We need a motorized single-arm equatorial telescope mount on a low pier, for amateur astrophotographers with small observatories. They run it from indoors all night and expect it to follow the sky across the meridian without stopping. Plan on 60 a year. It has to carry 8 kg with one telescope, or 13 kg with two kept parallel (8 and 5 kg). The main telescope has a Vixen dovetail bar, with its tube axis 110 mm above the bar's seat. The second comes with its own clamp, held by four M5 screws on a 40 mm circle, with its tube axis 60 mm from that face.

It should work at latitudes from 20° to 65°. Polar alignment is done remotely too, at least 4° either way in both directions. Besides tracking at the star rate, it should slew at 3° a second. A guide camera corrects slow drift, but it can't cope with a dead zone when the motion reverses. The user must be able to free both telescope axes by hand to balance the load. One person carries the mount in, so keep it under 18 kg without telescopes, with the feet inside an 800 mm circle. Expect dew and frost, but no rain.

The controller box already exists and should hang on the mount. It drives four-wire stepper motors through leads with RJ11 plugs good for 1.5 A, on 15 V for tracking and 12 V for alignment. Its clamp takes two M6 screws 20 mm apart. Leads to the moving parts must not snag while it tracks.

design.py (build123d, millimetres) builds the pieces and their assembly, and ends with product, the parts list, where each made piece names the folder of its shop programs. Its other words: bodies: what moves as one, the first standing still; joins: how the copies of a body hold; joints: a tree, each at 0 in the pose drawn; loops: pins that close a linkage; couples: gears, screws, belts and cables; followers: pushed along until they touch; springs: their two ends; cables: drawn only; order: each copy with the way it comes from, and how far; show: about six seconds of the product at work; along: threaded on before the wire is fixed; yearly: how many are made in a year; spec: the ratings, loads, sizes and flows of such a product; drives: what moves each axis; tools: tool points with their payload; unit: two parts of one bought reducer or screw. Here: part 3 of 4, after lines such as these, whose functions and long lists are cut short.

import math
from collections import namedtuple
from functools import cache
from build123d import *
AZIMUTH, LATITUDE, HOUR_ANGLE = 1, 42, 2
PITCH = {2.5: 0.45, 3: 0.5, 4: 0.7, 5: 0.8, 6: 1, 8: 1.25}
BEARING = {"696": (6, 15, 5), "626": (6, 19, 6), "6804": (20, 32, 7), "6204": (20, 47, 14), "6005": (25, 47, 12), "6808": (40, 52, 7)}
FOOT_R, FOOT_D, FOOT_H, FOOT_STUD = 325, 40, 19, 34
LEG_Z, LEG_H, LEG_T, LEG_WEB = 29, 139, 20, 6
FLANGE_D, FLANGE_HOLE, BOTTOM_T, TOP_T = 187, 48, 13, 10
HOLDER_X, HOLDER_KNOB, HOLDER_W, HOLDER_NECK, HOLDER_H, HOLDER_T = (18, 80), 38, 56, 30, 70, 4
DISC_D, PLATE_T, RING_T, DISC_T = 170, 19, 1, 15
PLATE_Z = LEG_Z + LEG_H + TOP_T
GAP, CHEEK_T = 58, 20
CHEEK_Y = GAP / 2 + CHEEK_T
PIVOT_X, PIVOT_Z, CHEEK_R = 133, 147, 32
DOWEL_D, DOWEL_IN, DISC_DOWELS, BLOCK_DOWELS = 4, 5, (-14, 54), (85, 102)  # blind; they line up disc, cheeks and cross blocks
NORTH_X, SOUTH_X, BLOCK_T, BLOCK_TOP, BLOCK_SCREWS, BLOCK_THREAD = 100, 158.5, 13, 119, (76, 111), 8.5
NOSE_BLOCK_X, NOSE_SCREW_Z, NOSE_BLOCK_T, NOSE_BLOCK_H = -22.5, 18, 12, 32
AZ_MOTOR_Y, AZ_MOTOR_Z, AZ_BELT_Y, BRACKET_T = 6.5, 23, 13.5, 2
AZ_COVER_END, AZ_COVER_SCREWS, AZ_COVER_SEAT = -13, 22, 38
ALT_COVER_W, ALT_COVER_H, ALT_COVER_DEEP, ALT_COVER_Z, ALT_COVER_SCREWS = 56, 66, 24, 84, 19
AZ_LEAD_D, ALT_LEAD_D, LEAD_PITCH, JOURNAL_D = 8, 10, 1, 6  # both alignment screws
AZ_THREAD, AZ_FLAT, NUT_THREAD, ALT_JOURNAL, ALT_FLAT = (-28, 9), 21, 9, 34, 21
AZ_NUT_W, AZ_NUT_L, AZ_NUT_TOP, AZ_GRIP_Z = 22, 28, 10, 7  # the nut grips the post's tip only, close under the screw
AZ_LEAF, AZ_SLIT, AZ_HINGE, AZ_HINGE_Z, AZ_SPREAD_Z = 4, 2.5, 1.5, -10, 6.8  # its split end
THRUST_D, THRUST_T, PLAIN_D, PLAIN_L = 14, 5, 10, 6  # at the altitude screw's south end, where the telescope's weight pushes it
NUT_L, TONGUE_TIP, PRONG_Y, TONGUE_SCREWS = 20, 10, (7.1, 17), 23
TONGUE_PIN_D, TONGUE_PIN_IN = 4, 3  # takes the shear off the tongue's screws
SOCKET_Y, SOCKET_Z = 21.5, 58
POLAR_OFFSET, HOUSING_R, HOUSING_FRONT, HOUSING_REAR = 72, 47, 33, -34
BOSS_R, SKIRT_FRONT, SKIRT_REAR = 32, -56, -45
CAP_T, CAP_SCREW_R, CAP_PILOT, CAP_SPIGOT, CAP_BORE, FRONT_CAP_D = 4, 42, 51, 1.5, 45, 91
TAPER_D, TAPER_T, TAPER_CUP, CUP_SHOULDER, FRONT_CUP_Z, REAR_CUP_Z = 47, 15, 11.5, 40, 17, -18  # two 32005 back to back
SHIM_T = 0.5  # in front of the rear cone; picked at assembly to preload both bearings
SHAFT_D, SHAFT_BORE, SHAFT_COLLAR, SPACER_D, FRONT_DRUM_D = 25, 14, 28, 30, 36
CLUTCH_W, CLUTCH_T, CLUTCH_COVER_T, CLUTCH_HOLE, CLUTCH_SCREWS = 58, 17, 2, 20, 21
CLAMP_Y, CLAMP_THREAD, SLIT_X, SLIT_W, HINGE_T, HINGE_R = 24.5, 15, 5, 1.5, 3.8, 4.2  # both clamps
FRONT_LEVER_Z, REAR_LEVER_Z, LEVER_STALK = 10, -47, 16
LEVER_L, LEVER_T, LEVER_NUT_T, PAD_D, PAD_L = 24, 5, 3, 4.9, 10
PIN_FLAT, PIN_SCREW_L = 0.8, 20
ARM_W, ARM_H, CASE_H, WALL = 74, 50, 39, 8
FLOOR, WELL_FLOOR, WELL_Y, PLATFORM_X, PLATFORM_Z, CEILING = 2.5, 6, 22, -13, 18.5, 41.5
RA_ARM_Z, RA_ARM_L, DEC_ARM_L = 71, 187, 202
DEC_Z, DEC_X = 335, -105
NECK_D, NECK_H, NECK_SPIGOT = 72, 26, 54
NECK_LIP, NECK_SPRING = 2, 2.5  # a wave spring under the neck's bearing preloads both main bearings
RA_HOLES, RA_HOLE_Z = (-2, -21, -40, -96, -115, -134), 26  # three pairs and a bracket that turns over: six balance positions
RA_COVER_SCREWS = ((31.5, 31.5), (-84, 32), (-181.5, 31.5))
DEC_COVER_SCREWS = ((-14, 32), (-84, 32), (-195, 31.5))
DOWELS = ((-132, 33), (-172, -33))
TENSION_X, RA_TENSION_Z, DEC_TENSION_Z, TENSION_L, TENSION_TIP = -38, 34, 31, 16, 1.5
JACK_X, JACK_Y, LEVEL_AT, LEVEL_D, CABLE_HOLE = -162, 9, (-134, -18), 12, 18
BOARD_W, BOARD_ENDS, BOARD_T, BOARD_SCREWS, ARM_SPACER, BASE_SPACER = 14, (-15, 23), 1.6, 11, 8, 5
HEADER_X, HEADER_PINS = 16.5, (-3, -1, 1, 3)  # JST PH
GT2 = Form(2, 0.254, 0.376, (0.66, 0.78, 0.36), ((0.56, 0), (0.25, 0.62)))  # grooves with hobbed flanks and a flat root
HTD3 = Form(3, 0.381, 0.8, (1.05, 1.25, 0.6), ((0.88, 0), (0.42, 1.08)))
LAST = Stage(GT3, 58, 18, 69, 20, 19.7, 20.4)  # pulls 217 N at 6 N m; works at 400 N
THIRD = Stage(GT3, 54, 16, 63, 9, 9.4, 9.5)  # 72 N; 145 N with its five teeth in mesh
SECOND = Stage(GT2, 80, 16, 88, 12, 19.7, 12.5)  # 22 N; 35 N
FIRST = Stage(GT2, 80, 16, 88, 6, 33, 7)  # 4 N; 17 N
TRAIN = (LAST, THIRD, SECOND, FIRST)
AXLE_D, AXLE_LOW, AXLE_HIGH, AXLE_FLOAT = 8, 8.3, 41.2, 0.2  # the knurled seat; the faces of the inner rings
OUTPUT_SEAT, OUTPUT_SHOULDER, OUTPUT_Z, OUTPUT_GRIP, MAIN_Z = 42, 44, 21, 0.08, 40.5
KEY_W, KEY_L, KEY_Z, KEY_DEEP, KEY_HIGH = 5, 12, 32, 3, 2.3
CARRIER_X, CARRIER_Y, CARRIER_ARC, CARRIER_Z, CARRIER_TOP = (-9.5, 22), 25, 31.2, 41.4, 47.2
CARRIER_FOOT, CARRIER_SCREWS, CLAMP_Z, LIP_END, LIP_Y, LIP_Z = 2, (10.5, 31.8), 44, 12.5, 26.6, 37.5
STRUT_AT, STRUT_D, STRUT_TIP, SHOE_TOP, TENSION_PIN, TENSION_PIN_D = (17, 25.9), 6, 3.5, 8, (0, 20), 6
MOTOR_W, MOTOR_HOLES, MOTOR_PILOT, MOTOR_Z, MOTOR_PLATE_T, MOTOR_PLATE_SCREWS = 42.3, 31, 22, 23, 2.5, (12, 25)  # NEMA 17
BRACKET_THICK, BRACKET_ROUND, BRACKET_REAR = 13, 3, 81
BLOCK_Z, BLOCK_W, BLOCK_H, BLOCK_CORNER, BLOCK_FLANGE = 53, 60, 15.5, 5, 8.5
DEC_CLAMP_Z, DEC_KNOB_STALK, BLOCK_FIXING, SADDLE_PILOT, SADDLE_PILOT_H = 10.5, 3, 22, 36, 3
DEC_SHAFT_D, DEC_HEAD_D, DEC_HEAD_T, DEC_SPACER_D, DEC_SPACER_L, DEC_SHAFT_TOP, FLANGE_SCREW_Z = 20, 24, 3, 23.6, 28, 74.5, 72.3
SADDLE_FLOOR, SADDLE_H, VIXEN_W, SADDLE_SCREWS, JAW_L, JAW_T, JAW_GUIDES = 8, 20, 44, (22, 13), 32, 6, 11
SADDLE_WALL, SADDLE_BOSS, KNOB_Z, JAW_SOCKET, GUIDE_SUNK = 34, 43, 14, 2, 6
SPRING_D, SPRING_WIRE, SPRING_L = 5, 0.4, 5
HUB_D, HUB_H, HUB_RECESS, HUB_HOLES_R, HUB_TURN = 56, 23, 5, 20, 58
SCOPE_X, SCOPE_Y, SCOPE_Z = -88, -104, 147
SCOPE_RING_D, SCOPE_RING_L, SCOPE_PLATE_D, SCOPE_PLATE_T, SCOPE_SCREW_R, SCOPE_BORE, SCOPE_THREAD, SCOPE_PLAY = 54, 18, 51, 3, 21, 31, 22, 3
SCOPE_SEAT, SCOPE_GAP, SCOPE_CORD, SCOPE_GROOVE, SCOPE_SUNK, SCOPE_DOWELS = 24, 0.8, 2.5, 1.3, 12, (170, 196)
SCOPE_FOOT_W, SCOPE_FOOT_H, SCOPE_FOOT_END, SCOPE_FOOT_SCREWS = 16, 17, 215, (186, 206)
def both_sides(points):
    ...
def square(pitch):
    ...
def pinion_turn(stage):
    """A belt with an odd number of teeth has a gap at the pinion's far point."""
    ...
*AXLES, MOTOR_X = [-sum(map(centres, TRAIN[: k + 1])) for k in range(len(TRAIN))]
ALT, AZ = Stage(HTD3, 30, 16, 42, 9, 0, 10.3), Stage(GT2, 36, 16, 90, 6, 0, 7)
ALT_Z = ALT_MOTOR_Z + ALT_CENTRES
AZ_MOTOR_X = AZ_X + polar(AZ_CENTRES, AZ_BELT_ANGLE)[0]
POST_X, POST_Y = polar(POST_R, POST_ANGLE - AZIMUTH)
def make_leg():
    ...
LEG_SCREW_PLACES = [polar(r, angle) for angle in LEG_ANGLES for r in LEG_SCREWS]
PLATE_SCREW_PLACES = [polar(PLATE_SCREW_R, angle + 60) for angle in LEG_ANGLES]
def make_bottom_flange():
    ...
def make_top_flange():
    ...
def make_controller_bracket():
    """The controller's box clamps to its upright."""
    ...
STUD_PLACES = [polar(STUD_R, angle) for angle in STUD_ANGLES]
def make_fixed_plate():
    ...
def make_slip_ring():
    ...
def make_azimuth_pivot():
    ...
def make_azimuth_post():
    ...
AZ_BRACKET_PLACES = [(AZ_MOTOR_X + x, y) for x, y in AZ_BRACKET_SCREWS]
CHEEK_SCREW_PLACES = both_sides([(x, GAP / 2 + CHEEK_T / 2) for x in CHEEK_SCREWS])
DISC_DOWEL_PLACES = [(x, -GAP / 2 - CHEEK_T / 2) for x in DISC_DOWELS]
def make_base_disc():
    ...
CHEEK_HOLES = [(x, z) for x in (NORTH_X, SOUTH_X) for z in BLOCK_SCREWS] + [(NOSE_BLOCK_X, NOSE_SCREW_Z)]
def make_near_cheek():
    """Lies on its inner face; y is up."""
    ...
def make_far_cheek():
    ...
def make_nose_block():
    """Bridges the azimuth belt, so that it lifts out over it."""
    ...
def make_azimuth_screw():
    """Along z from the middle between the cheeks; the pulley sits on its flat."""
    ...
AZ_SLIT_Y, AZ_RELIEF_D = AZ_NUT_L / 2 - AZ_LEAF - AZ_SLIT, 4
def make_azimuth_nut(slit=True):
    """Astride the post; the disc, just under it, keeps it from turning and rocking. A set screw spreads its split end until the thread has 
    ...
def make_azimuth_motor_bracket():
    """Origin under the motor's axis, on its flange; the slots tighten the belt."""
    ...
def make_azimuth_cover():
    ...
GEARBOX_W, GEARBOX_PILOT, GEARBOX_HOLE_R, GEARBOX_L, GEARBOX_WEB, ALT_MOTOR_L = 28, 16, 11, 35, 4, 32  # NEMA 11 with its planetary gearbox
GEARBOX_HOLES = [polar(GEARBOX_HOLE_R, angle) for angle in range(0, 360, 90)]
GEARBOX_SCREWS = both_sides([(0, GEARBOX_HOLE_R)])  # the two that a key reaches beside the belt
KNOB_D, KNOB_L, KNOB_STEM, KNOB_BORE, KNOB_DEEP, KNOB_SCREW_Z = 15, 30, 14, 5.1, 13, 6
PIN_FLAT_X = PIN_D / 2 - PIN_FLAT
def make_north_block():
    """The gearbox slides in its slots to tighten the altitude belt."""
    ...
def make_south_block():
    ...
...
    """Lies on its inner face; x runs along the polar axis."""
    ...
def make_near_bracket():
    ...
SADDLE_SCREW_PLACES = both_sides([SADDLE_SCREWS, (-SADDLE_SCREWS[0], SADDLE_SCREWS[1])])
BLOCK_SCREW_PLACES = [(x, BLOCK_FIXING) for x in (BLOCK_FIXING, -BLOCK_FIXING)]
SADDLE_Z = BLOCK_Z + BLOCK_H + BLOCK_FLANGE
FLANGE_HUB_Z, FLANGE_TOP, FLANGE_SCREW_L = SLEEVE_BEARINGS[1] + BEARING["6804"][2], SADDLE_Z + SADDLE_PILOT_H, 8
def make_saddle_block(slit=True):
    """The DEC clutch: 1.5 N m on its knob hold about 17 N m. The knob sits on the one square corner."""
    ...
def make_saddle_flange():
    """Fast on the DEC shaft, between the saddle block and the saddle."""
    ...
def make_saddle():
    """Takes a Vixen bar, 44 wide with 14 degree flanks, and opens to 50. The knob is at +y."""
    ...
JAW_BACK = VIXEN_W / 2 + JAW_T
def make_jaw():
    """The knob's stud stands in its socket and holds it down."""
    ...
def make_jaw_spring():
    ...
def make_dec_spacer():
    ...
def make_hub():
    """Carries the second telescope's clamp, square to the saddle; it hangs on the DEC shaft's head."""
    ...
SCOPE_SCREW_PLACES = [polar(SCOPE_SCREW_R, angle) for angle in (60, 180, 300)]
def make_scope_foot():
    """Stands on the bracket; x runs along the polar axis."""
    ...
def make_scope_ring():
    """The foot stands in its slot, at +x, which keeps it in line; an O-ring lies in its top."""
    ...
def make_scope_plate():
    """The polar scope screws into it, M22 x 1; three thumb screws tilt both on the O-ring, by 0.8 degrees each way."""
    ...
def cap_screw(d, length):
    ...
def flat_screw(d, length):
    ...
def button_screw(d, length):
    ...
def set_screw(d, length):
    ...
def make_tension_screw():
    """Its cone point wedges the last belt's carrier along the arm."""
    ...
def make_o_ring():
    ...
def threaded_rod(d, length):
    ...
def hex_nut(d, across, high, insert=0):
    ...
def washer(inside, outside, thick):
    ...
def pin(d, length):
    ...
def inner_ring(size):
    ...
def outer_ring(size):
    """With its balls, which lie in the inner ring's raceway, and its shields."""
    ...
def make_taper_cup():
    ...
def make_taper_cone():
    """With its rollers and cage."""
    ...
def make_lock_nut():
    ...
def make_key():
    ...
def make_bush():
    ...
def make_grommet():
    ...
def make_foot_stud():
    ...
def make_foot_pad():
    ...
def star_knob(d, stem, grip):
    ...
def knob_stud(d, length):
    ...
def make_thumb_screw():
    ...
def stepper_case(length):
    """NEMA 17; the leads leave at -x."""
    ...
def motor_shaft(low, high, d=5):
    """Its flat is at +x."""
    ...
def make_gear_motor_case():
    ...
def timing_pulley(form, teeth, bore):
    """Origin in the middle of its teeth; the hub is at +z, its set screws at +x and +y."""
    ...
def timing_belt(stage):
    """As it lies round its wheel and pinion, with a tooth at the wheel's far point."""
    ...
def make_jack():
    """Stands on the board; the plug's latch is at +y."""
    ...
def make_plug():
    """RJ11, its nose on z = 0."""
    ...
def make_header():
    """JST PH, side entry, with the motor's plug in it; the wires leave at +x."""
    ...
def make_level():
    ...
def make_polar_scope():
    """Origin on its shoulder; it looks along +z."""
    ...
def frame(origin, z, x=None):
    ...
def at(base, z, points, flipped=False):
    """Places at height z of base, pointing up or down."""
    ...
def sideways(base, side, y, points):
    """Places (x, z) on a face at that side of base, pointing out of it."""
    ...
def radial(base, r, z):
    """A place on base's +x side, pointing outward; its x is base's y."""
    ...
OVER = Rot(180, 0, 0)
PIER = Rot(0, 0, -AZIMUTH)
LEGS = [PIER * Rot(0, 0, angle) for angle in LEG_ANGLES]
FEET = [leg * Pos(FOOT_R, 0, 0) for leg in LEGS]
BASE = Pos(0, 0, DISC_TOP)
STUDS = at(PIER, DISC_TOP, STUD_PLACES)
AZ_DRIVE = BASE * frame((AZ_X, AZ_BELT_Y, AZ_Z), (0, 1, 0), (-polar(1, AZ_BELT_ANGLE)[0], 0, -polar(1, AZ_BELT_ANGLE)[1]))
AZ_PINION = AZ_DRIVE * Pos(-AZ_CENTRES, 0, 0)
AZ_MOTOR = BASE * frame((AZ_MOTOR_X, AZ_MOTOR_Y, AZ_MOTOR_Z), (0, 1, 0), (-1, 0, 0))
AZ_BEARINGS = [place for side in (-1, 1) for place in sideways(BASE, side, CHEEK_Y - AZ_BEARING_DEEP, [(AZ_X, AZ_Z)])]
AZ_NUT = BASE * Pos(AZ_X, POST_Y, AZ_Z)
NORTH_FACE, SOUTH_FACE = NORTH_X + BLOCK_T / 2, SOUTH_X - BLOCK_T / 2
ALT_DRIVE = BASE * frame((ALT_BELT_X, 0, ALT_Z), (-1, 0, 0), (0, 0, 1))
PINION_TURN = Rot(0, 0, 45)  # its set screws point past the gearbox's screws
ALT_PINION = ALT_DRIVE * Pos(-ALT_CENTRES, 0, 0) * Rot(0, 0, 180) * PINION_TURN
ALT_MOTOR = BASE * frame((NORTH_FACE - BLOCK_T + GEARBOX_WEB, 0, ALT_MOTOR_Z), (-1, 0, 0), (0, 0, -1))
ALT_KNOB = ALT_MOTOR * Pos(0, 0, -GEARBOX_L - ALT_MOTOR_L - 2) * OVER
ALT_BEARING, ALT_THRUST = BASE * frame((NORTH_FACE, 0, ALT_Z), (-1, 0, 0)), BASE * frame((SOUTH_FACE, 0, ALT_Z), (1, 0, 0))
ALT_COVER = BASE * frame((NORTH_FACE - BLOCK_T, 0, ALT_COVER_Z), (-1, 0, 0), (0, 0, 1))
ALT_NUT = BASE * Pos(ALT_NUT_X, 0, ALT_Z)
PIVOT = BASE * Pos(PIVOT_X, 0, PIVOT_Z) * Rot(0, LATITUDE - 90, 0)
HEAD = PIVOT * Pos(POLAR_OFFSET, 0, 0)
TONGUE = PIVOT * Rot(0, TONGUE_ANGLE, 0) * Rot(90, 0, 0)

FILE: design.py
TAPERS = [HEAD * Pos(0, 0, FRONT_CUP_Z), HEAD * Pos(0, 0, REAR_CUP_Z) * OVER]
REAR_CAP = HEAD * Pos(0, 0, HOUSING_REAR) * OVER
REAR_BLOCK = REAR_CAP * Pos(0, 0, CAP_T)
FORK = HEAD * Rot(0, 0, HOUR_ANGLE)
RA = FORK * Pos(0, 0, RA_ARM_Z)
DEC = FORK * frame((DEC_X, 0, DEC_Z), (1, 0, 0), (0, 0, 1))
ARMS = (RA, DEC)
DEC_SHAFT = DEC * Rot(0, 0, HUB_TURN)
CARRIERS = [arm * Pos(x, 0, 0) for arm in ARMS for x in AXLES]
SMALL_BEARINGS = [arm * Pos(x, 0, z) for arm in ARMS for z in (AXLE_LOW - BEARING["696"][2], AXLE_HIGH) for x in AXLES]
TENSION_Y = TENSION_PIN[1] + TENSION_PIN_D / math.sqrt(2) - (TENSION_X - TENSION_TIP / 2 - AXLES[0]) + TENSION_L  # its cone touches the pin
MOTORS = [arm * Pos(MOTOR_X, 0, MOTOR_Z) for arm in ARMS]
PINIONS = [arm * Pos(MOTOR_X, 0, FIRST.z + FIRST.face / 2) * OVER for arm in ARMS] + [AZ_PINION]
PULLEY_HUBS = [*[(place, 5, 7.5) for place in PINIONS], (AZ_DRIVE, 6, 7.5), (ALT_DRIVE * OVER, 6, 9.85), (ALT_PINION * OVER, 6, 9.85)]  # bore, and height of the set screws
KEYS = [arm * frame((d / 2 - KEY_DEEP, 0, z), (1, 0, 0), (0, 0, 1)) for arm, d, z in ((RA, OUTPUT_SEAT, KEY_Z), (DEC, OUTPUT_SEAT, KEY_Z), (RA, SHAFT_D, REAR_KEY_Z))]
BLOCK = DEC * Pos(0, 0, BLOCK_Z) * Rot(0, 0, -90)
DEC_KNOB = radial(BLOCK * Pos(0, -CLAMP_Y, 0), BLOCK_W / 2 + DEC_KNOB_STALK, DEC_CLAMP_Z)
SADDLE = DEC * Pos(0, 0, SADDLE_Z)
JAW_KNOB = sideways(SADDLE, 1, JAW_BACK - JAW_SOCKET + 20, [(0, KNOB_Z)])[0]
GUIDES = sideways(SADDLE, 1, SADDLE_BOSS - GUIDE_SUNK, [(JAW_GUIDES, KNOB_Z), (-JAW_GUIDES, KNOB_Z)])
PAD, CLUTCH_LENGTHS = radial(HEAD, FRONT_DRUM_D / 2, FRONT_LEVER_Z), (25, 60)
LEVERS = [PAD * Pos(0, 0, PAD_L + CLUTCH_LENGTHS[0]), radial(HEAD * Pos(0, CLAMP_Y, 0), CLUTCH_W / 2 + LEVER_STALK + LEVER_NUT_T + LEVER_T, REAR_LEVER_Z)]
FRAME_DOWELS = at(BASE, -DOWEL_IN, DISC_DOWEL_PLACES) + [place for side, heights in ((-1, BLOCK_DOWELS), (1, BLOCK_DOWELS[:1]))
                                                         for place in sideways(BASE, side, GAP / 2 - DOWEL_IN, [(x, z) for x in (NORTH_X, SOUTH_X) for z in heights])]
BRACKETS = [FORK * frame((0, side * ARM_W / 2, 0), (0, 1, 0), (0, 0, 1)) for side in (1, -1)]
SCOPE_FOOT = FORK * frame((SCOPE_X, -ARM_W / 2 - BRACKET_THICK, 0), (0, -1, 0), (0, 0, 1))
SCOPE = FORK * Pos(SCOPE_X, SCOPE_Y, SCOPE_Z + SCOPE_RING_L + SCOPE_GAP) * Rot(0, 0, 90)
ARM_BOARDS = [arm * Pos(JACK_X, side * JACK_Y, CEILING - ARM_SPACER) * Rot(0, 0, -90 * side) for arm, side in zip(ARMS, (-1, 1))]  # their top faces
BASE_BOARDS = [BASE * frame((SOUTH_FACE - BASE_SPACER, y, SOCKET_Z), (1, 0, 0), (0, 0, -1)) for y in (-SOCKET_Y, SOCKET_Y)]
BOARDS = ARM_BOARDS + BASE_BOARDS
BOARD_HOLES = [(BOARD_SCREWS, 0), (-BOARD_SCREWS, 0)]
HOLDER = PIER * Pos(0, 0, LEG_Z)
PLUGS = [top * Pos(0, 0, 5) for top in BOARDS]
LOOSE_PLUGS = [Pos(x, 108, 4.55) * Rot(90, 0, 0) for x in (105, 117, 129, 141)]  # they go into the controller's box

if __name__ == "__main__":
    leg, stud, pad, bush, board, jack, plug, header = make_leg(), make_foot_stud(), make_foot_pad(), make_bush(), make_socket_board(), make_jack(), make_plug(), make_header()
    neck, wheel, bridge, carrier, strut, shoe = make_neck(), make_output_wheel(), make_bearing_bridge(), make_carrier(), make_carrier_strut(), make_carrier_shoe()
    pulleys, axles = (make_third_pulley(), make_second_pulley(), make_first_pulley()), (make_third_axle(), make_second_axle(), make_first_axle())
    wide_flange, small_flange, tension_screw, belts = make_wide_flange(), make_small_flange(), make_tension_screw(), [timing_belt(stage) for stage in TRAIN]
    cup, cone, key, motor_plate, lever, dec_spacer = make_taper_cup(), make_taper_cone(), make_key(), make_motor_plate(), make_clutch_lever(), make_dec_spacer()
    spring, thumb_screw, grommet = make_jaw_spring(), make_thumb_screw(), make_grommet()
    assembly = Compound(children=[
        PIER * Pos(0, 0, LEG_Z - BOTTOM_T) * make_bottom_flange(),  # Bottom flange-1
        PIER * Pos(0, 0, LEG_Z + LEG_H) * make_top_flange(),  # Top flange-1
        *[place * Pos(0, 0, LEG_Z) * Rot(90, 0, 0) * leg for place in LEGS],  # Leg
        *[place * cap_screw(5, 16) for place in at(PIER, LEG_Z - BOTTOM_T + 6, LEG_SCREW_PLACES, True) + at(PIER, PLATE_Z - 5.5, LEG_SCREW_PLACES)],  # Leg screw
        *[place * stud for place in FEET],  # Foot stud
        *[place * pad for place in FEET],  # Foot pad
        *[place * Pos(0, 0, LEG_Z) * OVER * hex_nut(8, 13, 6.8) for place in FEET],  # Foot nut
        HOLDER * make_controller_bracket(),  # Controller bracket-1
        HOLDER * Pos(HOLDER_KNOB, 0, HOLDER_T) * star_knob(25, 2, 7),  # Bracket knob-1
        HOLDER * Pos(HOLDER_KNOB, 0, HOLDER_T) * knob_stud(5, 16),  # Bracket knob stud-1
        PIER * Pos(0, 0, PLATE_Z) * make_fixed_plate(),  # Fixed plate-1
        *[place * cap_screw(8, 25) for place in at(PIER, LEG_Z + LEG_H, PLATE_SCREW_PLACES, True)],  # Plate screw
        PIER * Pos(0, 0, PLATE_Z + PLATE_T) * make_slip_ring(),  # Slip ring-1
        PIER * Pos(0, 0, PLATE_Z + PLATE_T) * make_azimuth_pivot(),  # Azimuth pivot-1
        Pos(POST_X, POST_Y, PLATE_Z + PLATE_T) * make_azimuth_post(),  # Azimuth post-1
        *[place * Pos(0, 0, 15.5) * threaded_rod(8, 45) for place in STUDS],  # Base stud
        *[place * washer(8.4, 22, 1) for place in STUDS],  # Slip washer
        *[place * Pos(0, 0, 1) * washer(8.4, 22, 2) for place in STUDS],  # Base washer
        *[place * Pos(0, 0, 3) * washer(8.4, 16, 0.5) for place in STUDS],  # Wave washer
        *[place * Pos(0, 0, 3.8) * hex_nut(8, 13, 6.8, 2.4) for place in STUDS],  # Base nut
        BASE * make_base_disc(),  # Base disc-1
        *[place * bush for place in [BASE * Pos(0, 0, -DISC_T) * OVER] + [BASE * frame((PIVOT_X, side * GAP / 2, PIVOT_Z), (0, -side, 0)) for side in (-1, 1)]],  # Pivot bush
        BASE * Pos(0, -GAP / 2, 0) * Rot(90, 0, 0) * make_near_cheek(),  # Near cheek-1
        BASE * Pos(0, GAP / 2, 0) * Rot(90, 0, 0) * make_far_cheek(),  # Far cheek-1
        *[place * cap_screw(6, 20) for place in at(BASE, 7 - DISC_T, CHEEK_SCREW_PLACES, True)],  # Disc screw
        *[place * cap_screw(5, 20) for side in (-1, 1) for place in sideways(BASE, side, CHEEK_Y - 7, CHEEK_HOLES)],  # Cheek screw
        *[place * pin(DOWEL_D, 2 * DOWEL_IN) for place in FRAME_DOWELS],  # Frame dowel
        BASE * Pos(NOSE_BLOCK_X, 0, 1) * make_nose_block(),  # Nose block-1
        BASE * Pos(NORTH_X, 0, 0) * make_north_block(),  # North block-1
        BASE * Pos(SOUTH_X, 0, 0) * make_south_block(),  # South block-1
        AZ_DRIVE * Pos(0, 0, -AZ_BELT_Y) * make_azimuth_screw(),  # Azimuth screw-1
        AZ_NUT * make_azimuth_nut(),  # Azimuth nut-1
        AZ_NUT * frame((0, AZ_SLIT_Y + 6, AZ_SPREAD_Z), (0, 1, 0)) * set_screw(3, 6),  # Spreading screw-1
        *[place * outer_ring("696") for place in AZ_BEARINGS],  # Azimuth bearing
        *[place * inner_ring("696") for place in AZ_BEARINGS],  # Azimuth bearing ring
        *[place * Pos(0, 0, 5) * washer(6, 8, 0.5) for place in AZ_BEARINGS],  # Azimuth shim
        *[place * Pos(0, 0, 5.5) * hex_nut(6, 10, 5.2, 1.8) for place in AZ_BEARINGS],  # Azimuth lock nut
        AZ_DRIVE * timing_pulley(AZ.form, AZ.wheel, JOURNAL_D),  # Azimuth pulley-1
        AZ_DRIVE * Pos(0, 0, 10.5) * washer(6.1, 8, 12),  # Azimuth spacer-1
        AZ_DRIVE * timing_belt(AZ),  # Azimuth belt-1
        BASE * Pos(AZ_MOTOR_X, AZ_MOTOR_Y, 0) * make_azimuth_motor_bracket(),  # Azimuth motor bracket-1
        *[place * cap_screw(4, 8) for place in at(BASE, BRACKET_T, AZ_BRACKET_PLACES)],  # Motor bracket screw
        AZ_MOTOR * stepper_case(34),  # Azimuth motor-1
        AZ_PINION * Pos(0, 0, AZ_MOTOR_Y - AZ_BELT_Y) * motor_shaft(-30, 22),  # Azimuth motor shaft-1
        *[place * cap_screw(3, 6) for place in at(AZ_MOTOR, BRACKET_T, square(MOTOR_HOLES))],  # Azimuth motor screw
        BASE * make_azimuth_cover(),  # Azimuth cover-1
        *[place * button_screw(3, 12) for place in at(BASE, AZ_COVER_SEAT, both_sides([(NOSE_BLOCK_X, AZ_COVER_SCREWS)]))],  # Azimuth cover screw
        BASE * frame((NORTH_FACE, 0, ALT_Z), (1, 0, 0), (0, 0, 1)) * make_altitude_screw(),  # Altitude screw-1
        ALT_NUT * make_altitude_nut(),  # Altitude nut-1
        ALT_BEARING * outer_ring("626"),  # Altitude bearing-1
        ALT_BEARING * inner_ring("626"),  # Altitude bearing ring-1
        ALT_THRUST * Pos(0, 0, THRUST_T - 1.4) * washer(JOURNAL_D + 0.2, THRUST_D, 1.4),  # Thrust bearing-1
        ALT_THRUST * washer(JOURNAL_D, THRUST_D - 0.2, THRUST_T - 1.45),  # Thrust bearing ring-1
        ALT_THRUST * Pos(0, 0, BLOCK_T - PLAIN_L) * washer(JOURNAL_D, PLAIN_D, PLAIN_L),  # Altitude bush-1
        ALT_DRIVE * OVER * timing_pulley(ALT.form, ALT.wheel, JOURNAL_D),  # Altitude pulley-1
        ALT_PINION * OVER * timing_pulley(ALT.form, ALT.pinion, 6),  # Altitude pinion-1
        ALT_DRIVE * timing_belt(ALT),  # Altitude belt-1
        ALT_MOTOR * make_gear_motor_case(),  # Altitude motor-1
        ALT_MOTOR * PINION_TURN * motor_shaft(0.5 - GEARBOX_L, 20, 6),  # Altitude motor output-1
        ALT_MOTOR * OVER * motor_shaft(GEARBOX_L, GEARBOX_L + ALT_MOTOR_L + 13.5),  # Altitude motor rotor-1
        ALT_KNOB * make_altitude_knob(),  # Altitude knob-1
        *[place * cap_screw(3, 8) for place in at(ALT_MOTOR, GEARBOX_WEB, GEARBOX_SCREWS)],  # Altitude motor screw
        ALT_COVER * make_altitude_cover(),  # Altitude cover-1
        *[place * cap_screw(3, 25) for place in at(ALT_COVER, ALT_COVER_DEEP - 4, both_sides([(0, ALT_COVER_SCREWS)]))],  # Altitude cover screw
        HEAD * make_ra_housing(),  # RA housing-1
        PIVOT * frame((0, 0, 0), (0, 1, 0), (0, 0, 1)) * make_altitude_pin(),  # Altitude pin-1
        PIVOT * Pos(0, 0, PIN_FLAT_X + PIN_SCREW_L) * set_screw(6, PIN_SCREW_L),  # Pin screw-1
        TONGUE * make_tongue(),  # Tongue-1
        radial(TONGUE, BOSS_R - TONGUE_PIN_IN, 0) * pin(TONGUE_PIN_D, 10),  # Tongue dowel-1
        *[radial(TONGUE, BOSS_R + 8, z) * cap_screw(4, 16) for z in (TONGUE_SCREWS, -TONGUE_SCREWS)],  # Tongue screw
        *[place * cup for place in TAPERS],  # Taper cup
        *[place * cone for place in TAPERS],  # Taper cone
        HEAD * Pos(0, 0, REAR_CUP_Z) * washer(SHAFT_D + 0.1, 35, SHIM_T),  # Preload shim-1
        HEAD * Pos(0, 0, REAR_CUP_Z + SHIM_T) * make_clutch_drum(),  # Clutch drum-1
        FORK * Pos(0, 0, REAR_DRUM_Z) * make_rear_drum(),  # Rear drum-1
        HEAD * Pos(0, 0, HOUSING_FRONT) * make_front_cap(),  # Front cap-1
        REAR_CAP * make_rear_cap(),  # Rear cap-1
        *[place * cap_screw(4, 10) for place in at(HEAD, HOUSING_FRONT + CAP_T, CAP_SCREW_PLACES) + at(REAR_CAP, CAP_T, CAP_SCREW_PLACES)],  # Cap screw
        REAR_BLOCK * make_clutch_block(),  # Clutch block-1
        REAR_BLOCK * Pos(0, 0, CLUTCH_T) * make_clutch_cover(),  # Clutch cover-1
        *[place * cap_screw(4, 30) for place in at(REAR_BLOCK, CLUTCH_T + CLUTCH_COVER_T, CLUTCH_SCREW_PLACES)],  # Clutch block screw
        PAD * make_clutch_pad(),  # Clutch pad-1
        *[place * lever for place in LEVERS],  # Clutch lever
        *[place * Pos(0, 0, -LEVER_T) * OVER * hex_nut(6, 10, LEVER_NUT_T) for place in LEVERS],  # Lever nut
        LEVERS[1] * Pos(0, 0, -LEVER_T - LEVER_NUT_T) * OVER * washer(6.1, 9, LEVER_STALK),  # Lever sleeve-1
        LEVERS[0] * button_screw(6, CLUTCH_LENGTHS[0]),  # Front clutch screw-1
        LEVERS[1] * button_screw(6, CLUTCH_LENGTHS[1]),  # Rear clutch screw-1
        HEAD * Pos(0, 0, FRONT_CUP_Z + TAPER_T) * make_ra_spacer(),  # RA spacer-1
        FORK * Pos(0, 0, REAR_DRUM_Z) * OVER * make_lock_nut(),  # Shaft nut-1
        RA * make_ra_shaft(),  # RA shaft-1
        *[place * grommet for place in (RA * Pos(0, 0, RA_SHAFT_END) * OVER, RA * Pos(0, 0, RA_SHAFT_NOSE))],  # Grommet
        DEC_SHAFT * make_dec_shaft(),  # DEC shaft-1
        DEC * make_drive_sleeve(),  # Drive sleeve-1
        RA * make_ra_case(),  # RA case-1
        DEC * make_dec_case(),  # DEC case-1
        RA * make_ra_cover(),  # RA cover-1
        DEC * make_dec_cover(),  # DEC cover-1
        *[place * cap_screw(3, 12) for place in at(RA, ARM_H - 3.5, both_sides(RA_COVER_SCREWS)) + at(DEC, ARM_H - 3.5, both_sides(DEC_COVER_SCREWS))],  # Cover screw
        *[place * pin(3, 10) for arm in ARMS for place in at(arm, CASE_H - 6, DOWELS)],  # Cover dowel
        *[arm * neck for arm in ARMS],  # Neck
        *[place * cap_screw(4, 25) for arm in ARMS for place in at(arm, 8.5 - NECK_H, NECK_SCREW_PLACES, True)],  # Neck screw
        *[arm * Pos(0, 0, NECK_BEARING_Z - NECK_SPRING) * washer(39.2, 46.6, NECK_SPRING) for arm in ARMS],  # Preload spring
        RA * Pos(0, 0, NECK_BEARING_Z) * outer_ring("6005"),  # Neck bearing-1
        RA * Pos(0, 0, NECK_BEARING_Z) * inner_ring("6005"),  # Neck bearing ring-1
        DEC * Pos(0, 0, NECK_BEARING_Z) * outer_ring("6204"),  # Hub bearing-1
        DEC * Pos(0, 0, NECK_BEARING_Z) * inner_ring("6204"),  # Hub bearing ring-1
        *[DEC * Pos(0, 0, z) * outer_ring("6804") for z in SLEEVE_BEARINGS],  # Clutch bearing
        *[DEC * Pos(0, 0, z) * inner_ring("6804") for z in SLEEVE_BEARINGS],  # Clutch bearing ring
        *[arm * Pos(0, 0, MAIN_Z) * outer_ring("6808") for arm in ARMS],  # Thin bearing
        *[arm * Pos(0, 0, MAIN_Z) * inner_ring("6808") for arm in ARMS],  # Thin bearing ring
        *[arm * bridge for arm in ARMS],  # Bearing bridge

        *[place * cap_screw(3, 10) for arm in ARMS for place in at(arm, CLAMP_Z, BRIDGE_SCREW_PLACES)],  # Bridge screw
        *[place * pin(3, 10) for arm in ARMS for place in at(arm, CASE_H - 6, BRIDGE_DOWEL_PLACES)],  # Bridge dowel
        *[place * outer_ring("696") for place in SMALL_BEARINGS],  # Axle bearing
        *[place * inner_ring("696") for place in SMALL_BEARINGS],  # Axle bearing ring
        *[arm * wheel for arm in ARMS],  # Output wheel
        *[place * key for place in KEYS],  # Key
        *[place * Rot(0, 0, pinion_turn(LAST)) * axles[0] for place in CARRIERS[0::3]],  # Third axle
        *[place * Rot(0, 0, pinion_turn(THIRD)) * axles[1] for place in CARRIERS[1::3]],  # Second axle
        *[place * Rot(0, 0, pinion_turn(SECOND)) * axles[2] for place in CARRIERS[2::3]],  # First axle
        *[place * Pos(0, 0, THIRD.z) * pulleys[0] for place in CARRIERS[0::3]],  # Third pulley
        *[place * Pos(0, 0, SECOND.z + SECOND.face) * OVER * pulleys[1] for place in CARRIERS[1::3]],  # Second pulley
        *[place * Pos(0, 0, FIRST.z + FIRST.face) * OVER * pulleys[2] for place in CARRIERS[2::3]],  # First pulley
        *[arm * place * wide_flange for arm in ARMS for place in (Pos(AXLES[0], 0, LAST.z + LAST.face), Pos(AXLES[1], 0, THIRD.z) * OVER)],  # Wide flange
        *[place * Pos(0, 0, SECOND.z) * OVER * small_flange for place in CARRIERS[2::3]],  # Small flange
        *[arm * Pos(0, 0, LAST.z + LAST.face / 2) * belts[0] for arm in ARMS],  # Last belt
        *[place * Pos(0, 0, THIRD.z + THIRD.face / 2) * belts[1] for place in CARRIERS[0::3]],  # Third belt
        *[place * Pos(0, 0, SECOND.z + SECOND.face / 2) * belts[2] for place in CARRIERS[1::3]],  # Second belt
        *[place * Pos(0, 0, FIRST.z + FIRST.face / 2) * belts[3] for place in CARRIERS[2::3]],  # First belt
        *[place * carrier for place in CARRIERS],  # Carrier
        *[place * shoe for place in CARRIERS],  # Carrier shoe
        *[place * strut for axle in CARRIERS for place in at(axle, 0, STRUT_PLACES)],  # Carrier strut
        *[place * cap_screw(3, 10) for axle in CARRIERS for place in at(axle, CLAMP_Z, CARRIER_SCREW_PLACES)],  # Carrier screw
        *[place * Pos(*TENSION_PIN, CARRIER_TOP) * OVER * pin(TENSION_PIN_D, 20) for place in CARRIERS[0::3]],  # Tension pin
        *[place * tension_screw for arm, z in zip(ARMS, (RA_TENSION_Z, DEC_TENSION_Z)) for place in sideways(arm, 1, TENSION_Y, [(TENSION_X, z)])],  # Tension screw
        *[place * stepper_case(20) for place in MOTORS],  # Drive motor
        *[place * motor_shaft(-16, 20) for place in MOTORS],  # Drive motor shaft
        *[place * motor_plate for place in MOTORS],  # Motor plate
        *[place * flat_screw(3, 6) for motor in MOTORS for place in at(motor, MOTOR_PLATE_T, square(MOTOR_HOLES))],  # Drive motor screw
        *[place * cap_screw(3, 8) for motor in MOTORS for place in at(motor, MOTOR_PLATE_T, MOTOR_PLATE_PLACES)],  # Motor plate screw
        *[place * timing_pulley(GT2, FIRST.pinion, 5) for place in PINIONS],  # Motor pinion
        *[radial(place, bore / 2 + 3.5, z) * set_screw(3, 4) for place, bore, z in PULLEY_HUBS + [(ALT_KNOB, 5, KNOB_SCREW_Z)]],  # Hub set screw
        *[radial(place * Rot(0, 0, 90), bore / 2 + 4, z) * set_screw(3, 4) for place, bore, z in PULLEY_HUBS],  # Second set screw
        *[place * Pos(0, 0, -BOARD_T) * board for place in BOARDS],  # Socket board
        *[place * jack for place in BOARDS],  # Socket
        *[place * Pos(HEADER_X, 0, 0) * header for place in BOARDS],  # Motor header
        *[place * plug for place in PLUGS + LOOSE_PLUGS],  # Plug
        *[place * washer(3.2, 6, ARM_SPACER) for top in ARM_BOARDS for place in at(top, 0, BOARD_HOLES)],  # Long spacer
        *[place * washer(3.2, 6, BASE_SPACER) for top in BASE_BOARDS for place in at(top, 0, BOARD_HOLES)],  # Short spacer
        *[place * cap_screw(3, 14) for top in ARM_BOARDS for place in at(top, -BOARD_T, BOARD_HOLES, True)],  # Long board screw
        *[place * cap_screw(3, 12) for top in BASE_BOARDS for place in at(top, -BOARD_T, BOARD_HOLES, True)],  # Short board screw
        RA * Pos(*LEVEL_AT, ARM_H - 5) * make_level(),  # Level-1
        *[place * button_screw(6, 8) for side in (1, -1) for place in sideways(RA, side, ARM_W / 2, [(RA_HOLES[-1], RA_HOLE_Z)])],  # Blanking screw
        BRACKETS[0] * make_far_bracket(),  # Far bracket-1
        BRACKETS[1] * make_near_bracket(),  # Near bracket-1
        *[place * flat_screw(6, 20) for place in at(BRACKETS[0], BRACKET_THICK, BRACKET_HOLES) + at(BRACKETS[1], -BRACKET_THICK, BRACKET_HOLES, True)],  # Bracket screw
        DEC * make_hub(),  # Hub-1
        radial(DEC_SHAFT, DEC_FLAT + 16, HUB_SCREW_Z) * set_screw(5, 16),  # Hub screw-1
        *[DEC * Pos(0, 0, z) * dec_spacer for z in DEC_SPACERS],  # DEC spacer
        BLOCK * make_saddle_block(),  # Saddle block-1
        DEC_KNOB * OVER * washer(6.1, 9, DEC_KNOB_STALK),  # Knob sleeve-1
        DEC_KNOB * star_knob(25, 7, 9),  # DEC knob-1
        DEC_KNOB * knob_stud(6, 40),  # DEC clutch screw-1
        DEC * make_saddle_flange(),  # Saddle flange-1
        *[place * cap_screw(5, 12) for place in at(BLOCK, BLOCK_H + BLOCK_FLANGE - 5.5, BLOCK_SCREW_PLACES)],  # Saddle block screw
        DEC * Pos(0, 0, FLANGE_TOP) * flat_screw(6, 16),  # End screw-1
        radial(DEC * Rot(0, 0, -90), DEC_FLAT + FLANGE_SCREW_L, FLANGE_SCREW_Z) * set_screw(4, FLANGE_SCREW_L),  # Flange screw-1
        SADDLE * make_saddle(),  # Saddle-1
        *[place * flat_screw(5, 16) for place in at(SADDLE, SADDLE_FLOOR, SADDLE_SCREW_PLACES)],  # Saddle screw
        SADDLE * Pos(0, JAW_BACK, SADDLE_FLOOR + 0.1) * make_jaw(),  # Jaw-1
        *[place * spring for place in GUIDES],  # Jaw spring
        *[place * Pos(0, 0, SPRING_L) * cap_screw(3, 20) for place in GUIDES],  # Jaw screw
        JAW_KNOB * star_knob(28, 7, 9),  # Saddle knob-1
        JAW_KNOB * knob_stud(6, 20),  # Saddle knob stud-1
        SCOPE_FOOT * make_scope_foot(),  # Scope foot-1
        *[place * cap_screw(4, 20) for place in at(SCOPE_FOOT, SCOPE_FOOT_H - 4.5, [(x, 0) for x in SCOPE_FOOT_SCREWS])],  # Scope foot screw
        *[place * pin(3, 8) for place in at(SCOPE_FOOT, -4, [(x, 0) for x in SCOPE_DOWELS])],  # Scope dowel
        SCOPE * Pos(0, 0, -SCOPE_GAP - SCOPE_RING_L) * make_scope_ring(),  # Scope ring-1
        SCOPE * Pos(0, 0, -(SCOPE_GAP + SCOPE_GROOVE) / 2) * make_o_ring(),  # Scope cushion-1
        SCOPE_FOOT * Pos(SCOPE_Z + SCOPE_RING_L / 2, 0, SCOPE_SUNK) * OVER * cap_screw(5, 25),  # Scope ring screw-1
        SCOPE * make_scope_plate(),  # Scope plate-1
        *[place * thumb_screw for place in at(SCOPE, SCOPE_PLATE_T, SCOPE_SCREW_PLACES)],  # Thumb screw
        SCOPE * make_polar_scope(),  # Polar scope-1
    ])


# ================================================================ the product
def copies(name, *numbers):
    """Their names; a pair of numbers in brackets is a run of copies."""
    return [f"{name}-{n}" for run in numbers for n in (range(run[0], run[1] + 1) if isinstance(run, tuple) else [run])]


def of_arm(k, name, each=1):
    """The copies of a piece in the RA arm (0) or the DEC arm (1)."""
    return copies(name, (k * each + 1, (k + 1) * each))


def point(place, *local):
    return [round(v, 3) for v in (place * Pos(*local or (0, 0, 0))).position]


def way(place, *local):
    return [round(v, 5) for v in (place * Pos(*local or (0, 0, 1))).position - place.position]


def thread(male, d, pitch, start, end):
    return {"male": male, "d": d, "pitch": pitch, "from": list(start), "to": list(end)}


def made(material, finish, *names, **more):
    return {name: {"folder": name.lower().replace(" ", "_"), "material": material, "finish": finish, **more} for name in names}


def bought(name, material, finish, grams, *threads, **more):
    return {"bought": name, "material": material, "finish": finish, "grams": grams, **({"threads": list(threads)} if threads else {}), **more}


def hinge(name, on, place, **more):
    return {"name": name, "type": "hinge", "on": on, "moves": name, "at": point(place), "axis": way(place), **more}


def put(names, towards=(0, 0, 1), travel=60, place=Pos()):
    return {"put": [names] if isinstance(names, str) else names, "from": way(place, *towards), "travel": travel}


def looped(belt):
    return {"put": [belt], "in_place": "wound"}


def group(name, *steps):
    return {"group": name, "steps": [{"put": [steps[0]] if isinstance(steps[0], str) else steps[0]}, *steps[1:]]}


ALLOY, STAINLESS, BRASS = "aluminium 6061-T6", "stainless steel 303", "brass C360"
RED, GREY, SILVER, BLACK = "#b5121f anodised aluminium", "#45474a anodised aluminium", "aluminium", "black plastic"
STANDARD = {
    "ISO4762 M3x6": ["Azimuth motor screw"], "ISO4762 M3x8": ["Motor plate screw", "Altitude motor screw"], "ISO4762 M3x10": ["Bridge screw", "Carrier screw"], "ISO4762 M3x12": ["Cover screw", "Short board screw"],
    "ISO4762 M3x14": ["Long board screw"], "ISO4762 M3x20": ["Jaw screw"], "ISO4762 M3x25": ["Altitude cover screw"], "ISO4762 M4x8": ["Motor bracket screw"], "ISO4762 M4x10": ["Cap screw"],
    "ISO4762 M4x16": ["Tongue screw"], "ISO4762 M4x20": ["Scope foot screw"], "ISO4762 M4x25": ["Neck screw"], "ISO4762 M4x30": ["Clutch block screw"], "ISO4762 M5x12": ["Saddle block screw"],
    "ISO4762 M5x16": ["Leg screw"], "ISO4762 M5x20": ["Cheek screw"], "ISO4762 M5x25": ["Scope ring screw"], "ISO4762 M6x20": ["Disc screw"], "ISO4762 M8x25": ["Plate screw"],
    "ISO10642 M3x6": ["Drive motor screw"], "ISO10642 M5x16": ["Saddle screw"], "ISO10642 M6x16": ["End screw"], "ISO10642 M6x20": ["Bracket screw"],
    "ISO7380 M3x12": ["Azimuth cover screw"], "ISO7380 M6x8": ["Blanking screw"], "ISO7380 M6x25": ["Front clutch screw"], "ISO7380 M6x60": ["Rear clutch screw"],
    "ISO4026 M3x4": ["Hub set screw", "Second set screw"], "ISO4026 M3x6": ["Spreading screw"], "ISO4026 M4x8": ["Flange screw"], "ISO4026 M5x16": ["Hub screw"], "ISO4026 M6x20": ["Pin screw"],
    "ROD M8x45": ["Base stud"], "DIN137 M8": ["Wave washer"], "ISO4032 M8": ["Foot nut"], "ISO4035 M6": ["Lever nut"], "ISO7040 M8": ["Base nut"], "ISO7040 M6": ["Azimuth lock nut"],
    "ISO2338 3x8": ["Scope dowel"], "ISO2338 3x10": ["Cover dowel", "Bridge dowel"], "ISO2338 4x10": ["Frame dowel"],
}
BEARINGS = {"Azimuth bearing": "696", "Altitude bearing": "626", "Neck bearing": "6005", "Hub bearing": "6204", "Clutch bearing": "6804", "Axle bearing": "696"}
THIN = "thin section bearing 40 x 52 x 7, radial, 3.4 kN"
FOOT, TAPER = "levelling foot M8 x 34, base 40, 200 kg", "taper roller bearing 32005, 25 x 47 x 15"
DRIVE_MOTOR, AZIMUTH_MOTOR = "NEMA stepper motor 17, 42 x 20, 0.9 degree steps, D shaft 5, 0.11 N m, 1.2 A", "NEMA stepper motor 17, 42 x 34, D shaft 5, 0.26 N m, 0.8 A"
ALTITUDE_MOTOR = "NEMA stepper motor 11, 28 x 32, 0.06 N m, 0.67 A, rear shaft 5 x 13.5, with planetary gearbox 19:1, 2 N m, D shaft 6 x 20 on ball bearings"
THRUST = "miniature thrust ball bearing F6-14M, 6 x 14 x 5"
MOTOR_THREADS = [thread(False, 3, 0.5, (x, y, 0), (x, y, -4.5)) for x, y in square(MOTOR_HOLES)]


def pulley(name, bore, grams, boss, z):
    holes = [thread(False, 3, 0.5, (x * boss, y * boss, z), (x * bore / 2, y * bore / 2, z)) for x, y in ((1, 0), (0, 1))]
    return bought(f"flanged toothed pulley {name}, bore {bore}, two set screws", "aluminium", SILVER, grams, *holes)


def belt(stage, grams):
    pitch = stage.form.pitch
    return bought(f"timing belt {'HTD 3M' if stage.form == HTD3 else f'{pitch}GT'}, pitch {pitch} mm, {stage.width} wide, endless, {pitch * stage.belt} long, {stage.belt} teeth, steel cords", "rubber", "black rubber", grams)


PIECES = {
    **made(ALLOY, RED, "Bottom flange", "Top flange", "Leg", "Base disc", "Near cheek", "Far cheek", "Nose block", "North block", "South block", "RA housing", "Front cap", "Rear cap",
           "Clutch block", "RA case", "DEC case", "RA cover", "DEC cover", "Neck", "Saddle block", "Saddle flange"),
    **made("aluminium 5052-H32", RED, "Clutch cover"),
    **made(ALLOY, RED, "Fixed plate", threads=[thread(False, 8, PITCH[8], (x, y, 0), (x, y, PLATE_T)) for x, y in STUD_PLACES + PLATE_SCREW_PLACES]),
    **made(ALLOY, SILVER, "Far bracket", "Near bracket", "Hub", "RA spacer", "DEC spacer", "Scope plate", "Clutch lever", "Carrier", "Carrier shoe", "Bearing bridge"),
    **made(ALLOY, GREY, "Saddle", "Jaw", "Scope foot", "Scope ring"),
    **made(ALLOY, "#161616 anodised aluminium", "Altitude knob"),
    **made("aluminium 5052-H32", SILVER, "Controller bracket", "Motor plate"),
    **made("steel DC01", "black paint", "Azimuth motor bracket"),
    **made(STAINLESS, "stainless steel", "Azimuth pivot", "Altitude pin", "DEC shaft", "Drive sleeve", "Clutch drum", "Rear drum", "Third axle", "Second axle", "First axle", "Wide flange", "Small flange", "Carrier strut"),
    **made(STAINLESS, "stainless steel", "RA shaft", threads=[thread(True, SHAFT_D, 1.5, (0, 0, RA_THREAD[0]), (0, 0, RA_THREAD[1]))]),
    **made(STAINLESS, "stainless steel", "Azimuth screw", threads=[thread(True, AZ_LEAD_D, LEAD_PITCH, (0, 0, AZ_THREAD[0]), (0, 0, AZ_THREAD[1]))]),
    **made(STAINLESS, "stainless steel", "Altitude screw", threads=[thread(True, ALT_LEAD_D, LEAD_PITCH, (0, 0, 0), (0, 0, SOUTH_FACE - NORTH_FACE))]),
    **made(BRASS, "brass", "Azimuth nut", threads=[thread(False, AZ_LEAD_D, LEAD_PITCH, (0, AZ_NUT_L / 2, 0), (0, -AZ_NUT_L / 2, 0))]),
    **made(BRASS, "brass", "Altitude nut", threads=[thread(False, ALT_LEAD_D, LEAD_PITCH, (NUT_L / 2, 0, 0), (-NUT_L / 2, 0, 0))]),
    **made(BRASS, "brass", "Azimuth post", "Tongue", "Clutch pad"),
    **made("PA6-GF30", BLACK, "Output wheel", "Third pulley", "Second pulley", "First pulley"),
    **made("PA12", BLACK, "Azimuth cover", "Altitude cover"),
    **made("acetal (POM)", BLACK, "Slip ring"),
    **made("stainless steel 304", "stainless steel", "Jaw spring"),
    **made("FR4", "green plastic", "Socket board"),
    **{name: {"bought": size, "finish": "stainless steel"} for size, names in STANDARD.items() for name in names},
    **{name + part: {"bought": f"BEARING {size}"} for name, size in BEARINGS.items() for part in ("", " ring")},
    "Taper cup": bought(TAPER, "bearing steel 100Cr6", "ground steel", 36),
    "Taper cone": bought(TAPER, "bearing steel 100Cr6", "ground steel", 74),
    "Shaft nut": bought("slotted lock nut KM5, M25 x 1.5", "steel", "blackened steel", 28, thread(False, SHAFT_D, 1.5, (0, 0, 0), (0, 0, 7))),
    "Thin bearing": bought(THIN, "bearing steel 100Cr6", "ground steel", 21),
    "Thin bearing ring": bought(THIN, "bearing steel 100Cr6", "ground steel", 12),
    "Preload shim": bought("shim ring 25 x 35 x 0.5, steel, DIN 988", "steel", "steel", 1.8),
    "Preload spring": bought("nested wave spring for bore 47, 46.6 x 39.2, free height 4.2, 270 N at 2.5", "spring steel", "blackened steel", 6),
    "Thrust bearing": bought(THRUST, "bearing steel 100Cr6", "ground steel", 1.2),
    "Thrust bearing ring": bought(THRUST, "bearing steel 100Cr6", "ground steel", 2.3),
    "Altitude bush": bought("sintered bronze bush 6 x 10 x 6", "sintered bronze", "bronze", 2),
    "Tension pin": bought("hardened dowel pin 6 m6 x 20, steel, ISO 8734", "bearing steel 100Cr6", "ground steel", 4.4),
    "Tension screw": bought("set screw with cone point M6 x 16, ISO 4027, stainless", "stainless steel 304", "stainless steel", 2.4, thread(True, 6, 1, (0, 0, 0), (0, 0, 3 - TENSION_TIP / 2 - TENSION_L))),
    "Tongue dowel": bought("hardened dowel pin 4 m6 x 10, steel, ISO 8734", "bearing steel 100Cr6", "ground steel", 1),
    "Scope cushion": {"bought": f"ORING {SCOPE_BORE}x{SCOPE_CORD}"},
    "Key": bought("parallel key DIN6885 A 5 x 5 x 12, steel C45", "steel C45", "steel", 2.2),
    "Pivot bush": bought("flanged plain bush 16 x 18 x 12, flange 24, plastic", "acetal (POM)", "grey plastic", 1.2),
    "Grommet": bought("split rubber push-in cable grommet 12 x 14 x 6, flange 17", "rubber EPDM", "black rubber", 0.4),
    "Slip washer": bought("ptfe washer M8, 8.4 x 22 x 1", "PTFE", "white plastic", 0.7),
    "Base washer": bought("large washer M8, 8.4 x 22 x 2, stainless", "stainless steel 304", "stainless steel", 5),
    "Azimuth spacer": bought("distance sleeve 6.1 x 8 x 12, stainless", "stainless steel 304", "stainless steel", 2),
    "Lever sleeve": bought("distance sleeve 6.1 x 9 x 16, stainless", "stainless steel 304", "stainless steel", 4.3),
    "Knob sleeve": bought("distance sleeve 6.1 x 9 x 3, stainless", "stainless steel 304", "stainless steel", 0.8),
    "Azimuth shim": bought("shim ring 6 x 8 x 0.5, steel", "steel", "steel", 0.1),
    "Foot stud": bought(FOOT, "steel", "zinc steel", 18, thread(True, 8, 1.25, (0, 0, FOOT_H), (0, 0, FOOT_H + FOOT_STUD))),
    "Foot pad": bought(FOOT, "PA6", BLACK, 11),
    "Bracket knob": bought("low star grip 25 with M5 x 16 stud", "PA6", BLACK, 5),
    "Bracket knob stud": bought("low star grip 25 with M5 x 16 stud", "steel", "zinc steel", 4, thread(True, 5, 0.8, (0, 0, 0), (0, 0, -16))),
    "DEC knob": bought("star grip 25 with M6 x 40 stud", "PA6", BLACK, 7),
    "DEC clutch screw": bought("star grip 25 with M6 x 40 stud", "steel", "zinc steel", 10, thread(True, 6, 1, (0, 0, 0), (0, 0, -40))),
    "Saddle knob": bought("star grip 28 with M6 x 20 stud", "PA6", BLACK, 9),
    "Saddle knob stud": bought("star grip 28 with M6 x 20 stud", "steel", "zinc steel", 6, thread(True, 6, 1, (0, 0, 0), (0, 0, -20))),
    "Thumb screw": bought("knurled thumb screw M3 x 10, head 8", "stainless steel 303", "stainless steel", 3, thread(True, 3, 0.5, (0, 0, 0), (0, 0, -10))),
    "Drive motor": bought(DRIVE_MOTOR, "steel", "black paint", 124, *MOTOR_THREADS),
    "Drive motor shaft": bought(DRIVE_MOTOR, "steel", "steel", 6),
    "Azimuth motor": bought(AZIMUTH_MOTOR, "steel", "black paint", 212, *MOTOR_THREADS),
    "Azimuth motor shaft": bought(AZIMUTH_MOTOR, "steel", "steel", 8),
    "Altitude motor": bought(ALTITUDE_MOTOR, "steel", "black paint", 205, *[thread(False, 3, 0.5, (x, y, 0), (x, y, -5)) for x, y in GEARBOX_HOLES]),
    "Altitude motor output": bought(ALTITUDE_MOTOR, "steel", "steel", 9),
    "Altitude motor rotor": bought(ALTITUDE_MOTOR, "steel", "steel", 9),
    "Motor pinion": pulley("GT2, 16 teeth, 6 mm belt", 5, 4, 6.5, 7.5),
    "Azimuth pulley": pulley("GT2, 36 teeth, 6 mm belt", 6, 12, 8, 7.5),
    "Altitude pinion": pulley("HTD 3M, 16 teeth, 9 mm belt", 6, 8, 8, 9.85),
    "Altitude pulley": pulley("HTD 3M, 30 teeth, 9 mm belt", 6, 23, 8, 9.85),
    "Last belt": belt(LAST, 12), "Third belt": belt(THIRD, 5), "Second belt": belt(SECOND, 4), "First belt": belt(FIRST, 2), "Azimuth belt": belt(AZ, 2), "Altitude belt": belt(ALT, 3),
    "Socket": bought("modular jack RJ11 6P4C, upright, 1.5 A", "PBT-GF30", BLACK, 2.5),
    "Plug": bought("modular plug RJ11 6P4C, 1.5 A", "PC", "clear", 1),
    "Motor header": bought("JST PH header S4B-PH-K with its plug, 4 poles, 2 A", "PA6", "white plastic", 0.6),
    "Long spacer": bought("aluminium round spacer M3 x 8, plain, outside 6", "aluminium", SILVER, 0.4),
    "Short spacer": bought("aluminium round spacer M3 x 5, plain, outside 6", "aluminium", SILVER, 0.3),
    "Level": bought("spirit level, one straight vial in a round case 12 x 6.5", "acrylic", "#b8d632 plastic", 1),  # set across the RA arm, it shows the home position
    "Polar scope": bought("polar finder scope 6 x 20, thread M22 x 1", "aluminium and glass", "black paint", 110, thread(True, SCOPE_THREAD, 1, (0, 0, 0), (0, 0, 5))),
}

AXES, CLUTCHES = ("ra", "dec"), ("Front", "Rear")
STAGES = ("third pulley", "second pulley", "first pulley")
WHEEL_SEATS = ("RA shaft-1", "Drive sleeve-1")


def arm_fittings(k):
    """What is fast to an arm's case."""
    counts = {"Cover screw": 6, "Cover dowel": 2, "Neck": 1, "Neck screw": 4, "Preload spring": 1, "Thin bearing": 1, "Bearing bridge": 1, "Bridge screw": 3, "Bridge dowel": 2, "Axle bearing": 6,
              "Carrier": 3, "Carrier shoe": 3, "Carrier strut": 6, "Carrier screw": 6, "Tension pin": 1, "Tension screw": 1, "Drive motor": 1, "Motor plate": 1, "Drive motor screw": 4, "Motor plate screw": 4,
              "Socket board": 1, "Socket": 1, "Motor header": 1, "Plug": 1, "Long spacer": 2, "Long board screw": 2}
    return [f"{AXES[k].upper()} {name}-1" for name in ("case", "cover")] + train_belts(k) + [copy for name, each in counts.items() for copy in of_arm(k, name, each)]


def wheel_fittings(k):
    return [WHEEL_SEATS[k]] + [f"{name}-{k + 1}" for name in ("Output wheel", "Key", "Thin bearing ring")]


def train_wheels(k):
    """From the axis to the motor, like the pinions and belts."""
    return [f"{name}-{k + 1}" for name in ("Output wheel", "Third pulley", "Second pulley", "First pulley")]


def train_pinions(k):
    return [f"{name}-{k + 1}" for name in ("Third axle", "Second axle", "First axle", "Motor pinion")]


def train_belts(k):
    return [f"{name} belt-{k + 1}" for name in ("Last", "Third", "Second", "First")]


def train_flanges(k):
    return of_arm(k, "Wide flange", 2) + of_arm(k, "Small flange")


def train_bodies(k):
    rings = of_arm(k, "Axle bearing ring", 6)
    return {**{f"{AXES[k]} {stage}": [train_pinions(k)[n], train_wheels(k)[n + 1], train_flanges(k)[n], *rings[n::3]] for n, stage in enumerate(STAGES)},
            f"{AXES[k]} rotor": [f"{name}-{k + 1}" for name in ("Drive motor shaft", "Motor pinion", "Hub set screw", "Second set screw")]}


def train_joints(k):
    return [*[hinge(f"{AXES[k]} {stage}", "ra", ARMS[k] * Pos(x, 0, AXLE_LOW)) for stage, x in zip(STAGES, AXLES)], hinge(f"{AXES[k]} rotor", "ra", MOTORS[k])]


def train_couples(k):
    joints = [AXES[k]] + [f"{AXES[k]} {stage}" for stage in (*STAGES, "rotor")]
    return [{"follows": joints[n + 1], "drive": joints[n], "between": [train_pinions(k)[n], train_wheels(k)[n]], "belt": band} for n, band in enumerate(train_belts(k))]


def train_joins(k):
    """Every ring that turns is pressed on; every outer ring slides in its seat."""
    case, axles, carriers, n = arm_fittings(k)[0], train_pinions(k)[:3], of_arm(k, "Carrier", 3), k + 1
    pressed = [*zip(axles, train_wheels(k)[1:]), *zip(axles * 2, of_arm(k, "Axle bearing ring", 6)), *[(dowel, case) for dowel in of_arm(k, "Cover dowel", 2) + of_arm(k, "Bridge dowel", 2)],
               (f"Output wheel-{n}", WHEEL_SEATS[k]), (f"Thin bearing ring-{n}", WHEEL_SEATS[k]), (f"Tension pin-{n}", carriers[0]),
               *[(strut, carriers[m // 2]) for m, strut in enumerate(of_arm(k, "Carrier strut", 6))]]
    return [[a, b, "press"] for a, b in pressed]


BODIES = {
    "pier": ["Bottom flange-1"],
    "azimuth": [*[f"{name}-1" for name in ("Base disc", "Near cheek", "Far cheek", "Nose block", "North block", "South block", "Azimuth belt", "Azimuth motor bracket", "Azimuth motor", "Azimuth cover",
                                           "Altitude belt", "Altitude motor", "Altitude cover", "Altitude bearing", "Thrust bearing", "Altitude bush")],
                *[copy for name, count in {"Pivot bush": 3, "Disc screw": 4, "Cheek screw": 10, "Azimuth bearing": 2, "Motor bracket screw": 2, "Azimuth motor screw": 4, "Azimuth cover screw": 2,
                                           "Altitude motor screw": 2, "Altitude cover screw": 2, "Frame dowel": 8, "Short spacer": 4, "Short board screw": 4}.items() for copy in copies(name, (1, count))],
                *[copy for name in ("Socket board", "Socket", "Motor header", "Plug") for copy in copies(name, 3, 4)]],
    "azimuth nut": ["Azimuth nut-1", "Spreading screw-1"],
    "azimuth screw": ["Azimuth screw-1", "Azimuth pulley-1", "Azimuth spacer-1", "Hub set screw-4", "Second set screw-4", *[copy for name in ("Azimuth bearing ring", "Azimuth shim", "Azimuth lock nut") for copy in copies(name, 1, 2)]],
    "azimuth rotor": ["Azimuth motor shaft-1", "Motor pinion-3", "Hub set screw-3", "Second set screw-3"],
    "altitude nut": ["Altitude nut-1"],
    "altitude screw": ["Altitude screw-1", "Altitude pulley-1", "Hub set screw-5", "Second set screw-5", "Altitude bearing ring-1", "Thrust bearing ring-1"],
    "altitude pinion": ["Altitude motor output-1", "Altitude pinion-1", "Hub set screw-6", "Second set screw-6"],
    "altitude rotor": ["Altitude motor rotor-1", "Altitude knob-1", "Hub set screw-7"],
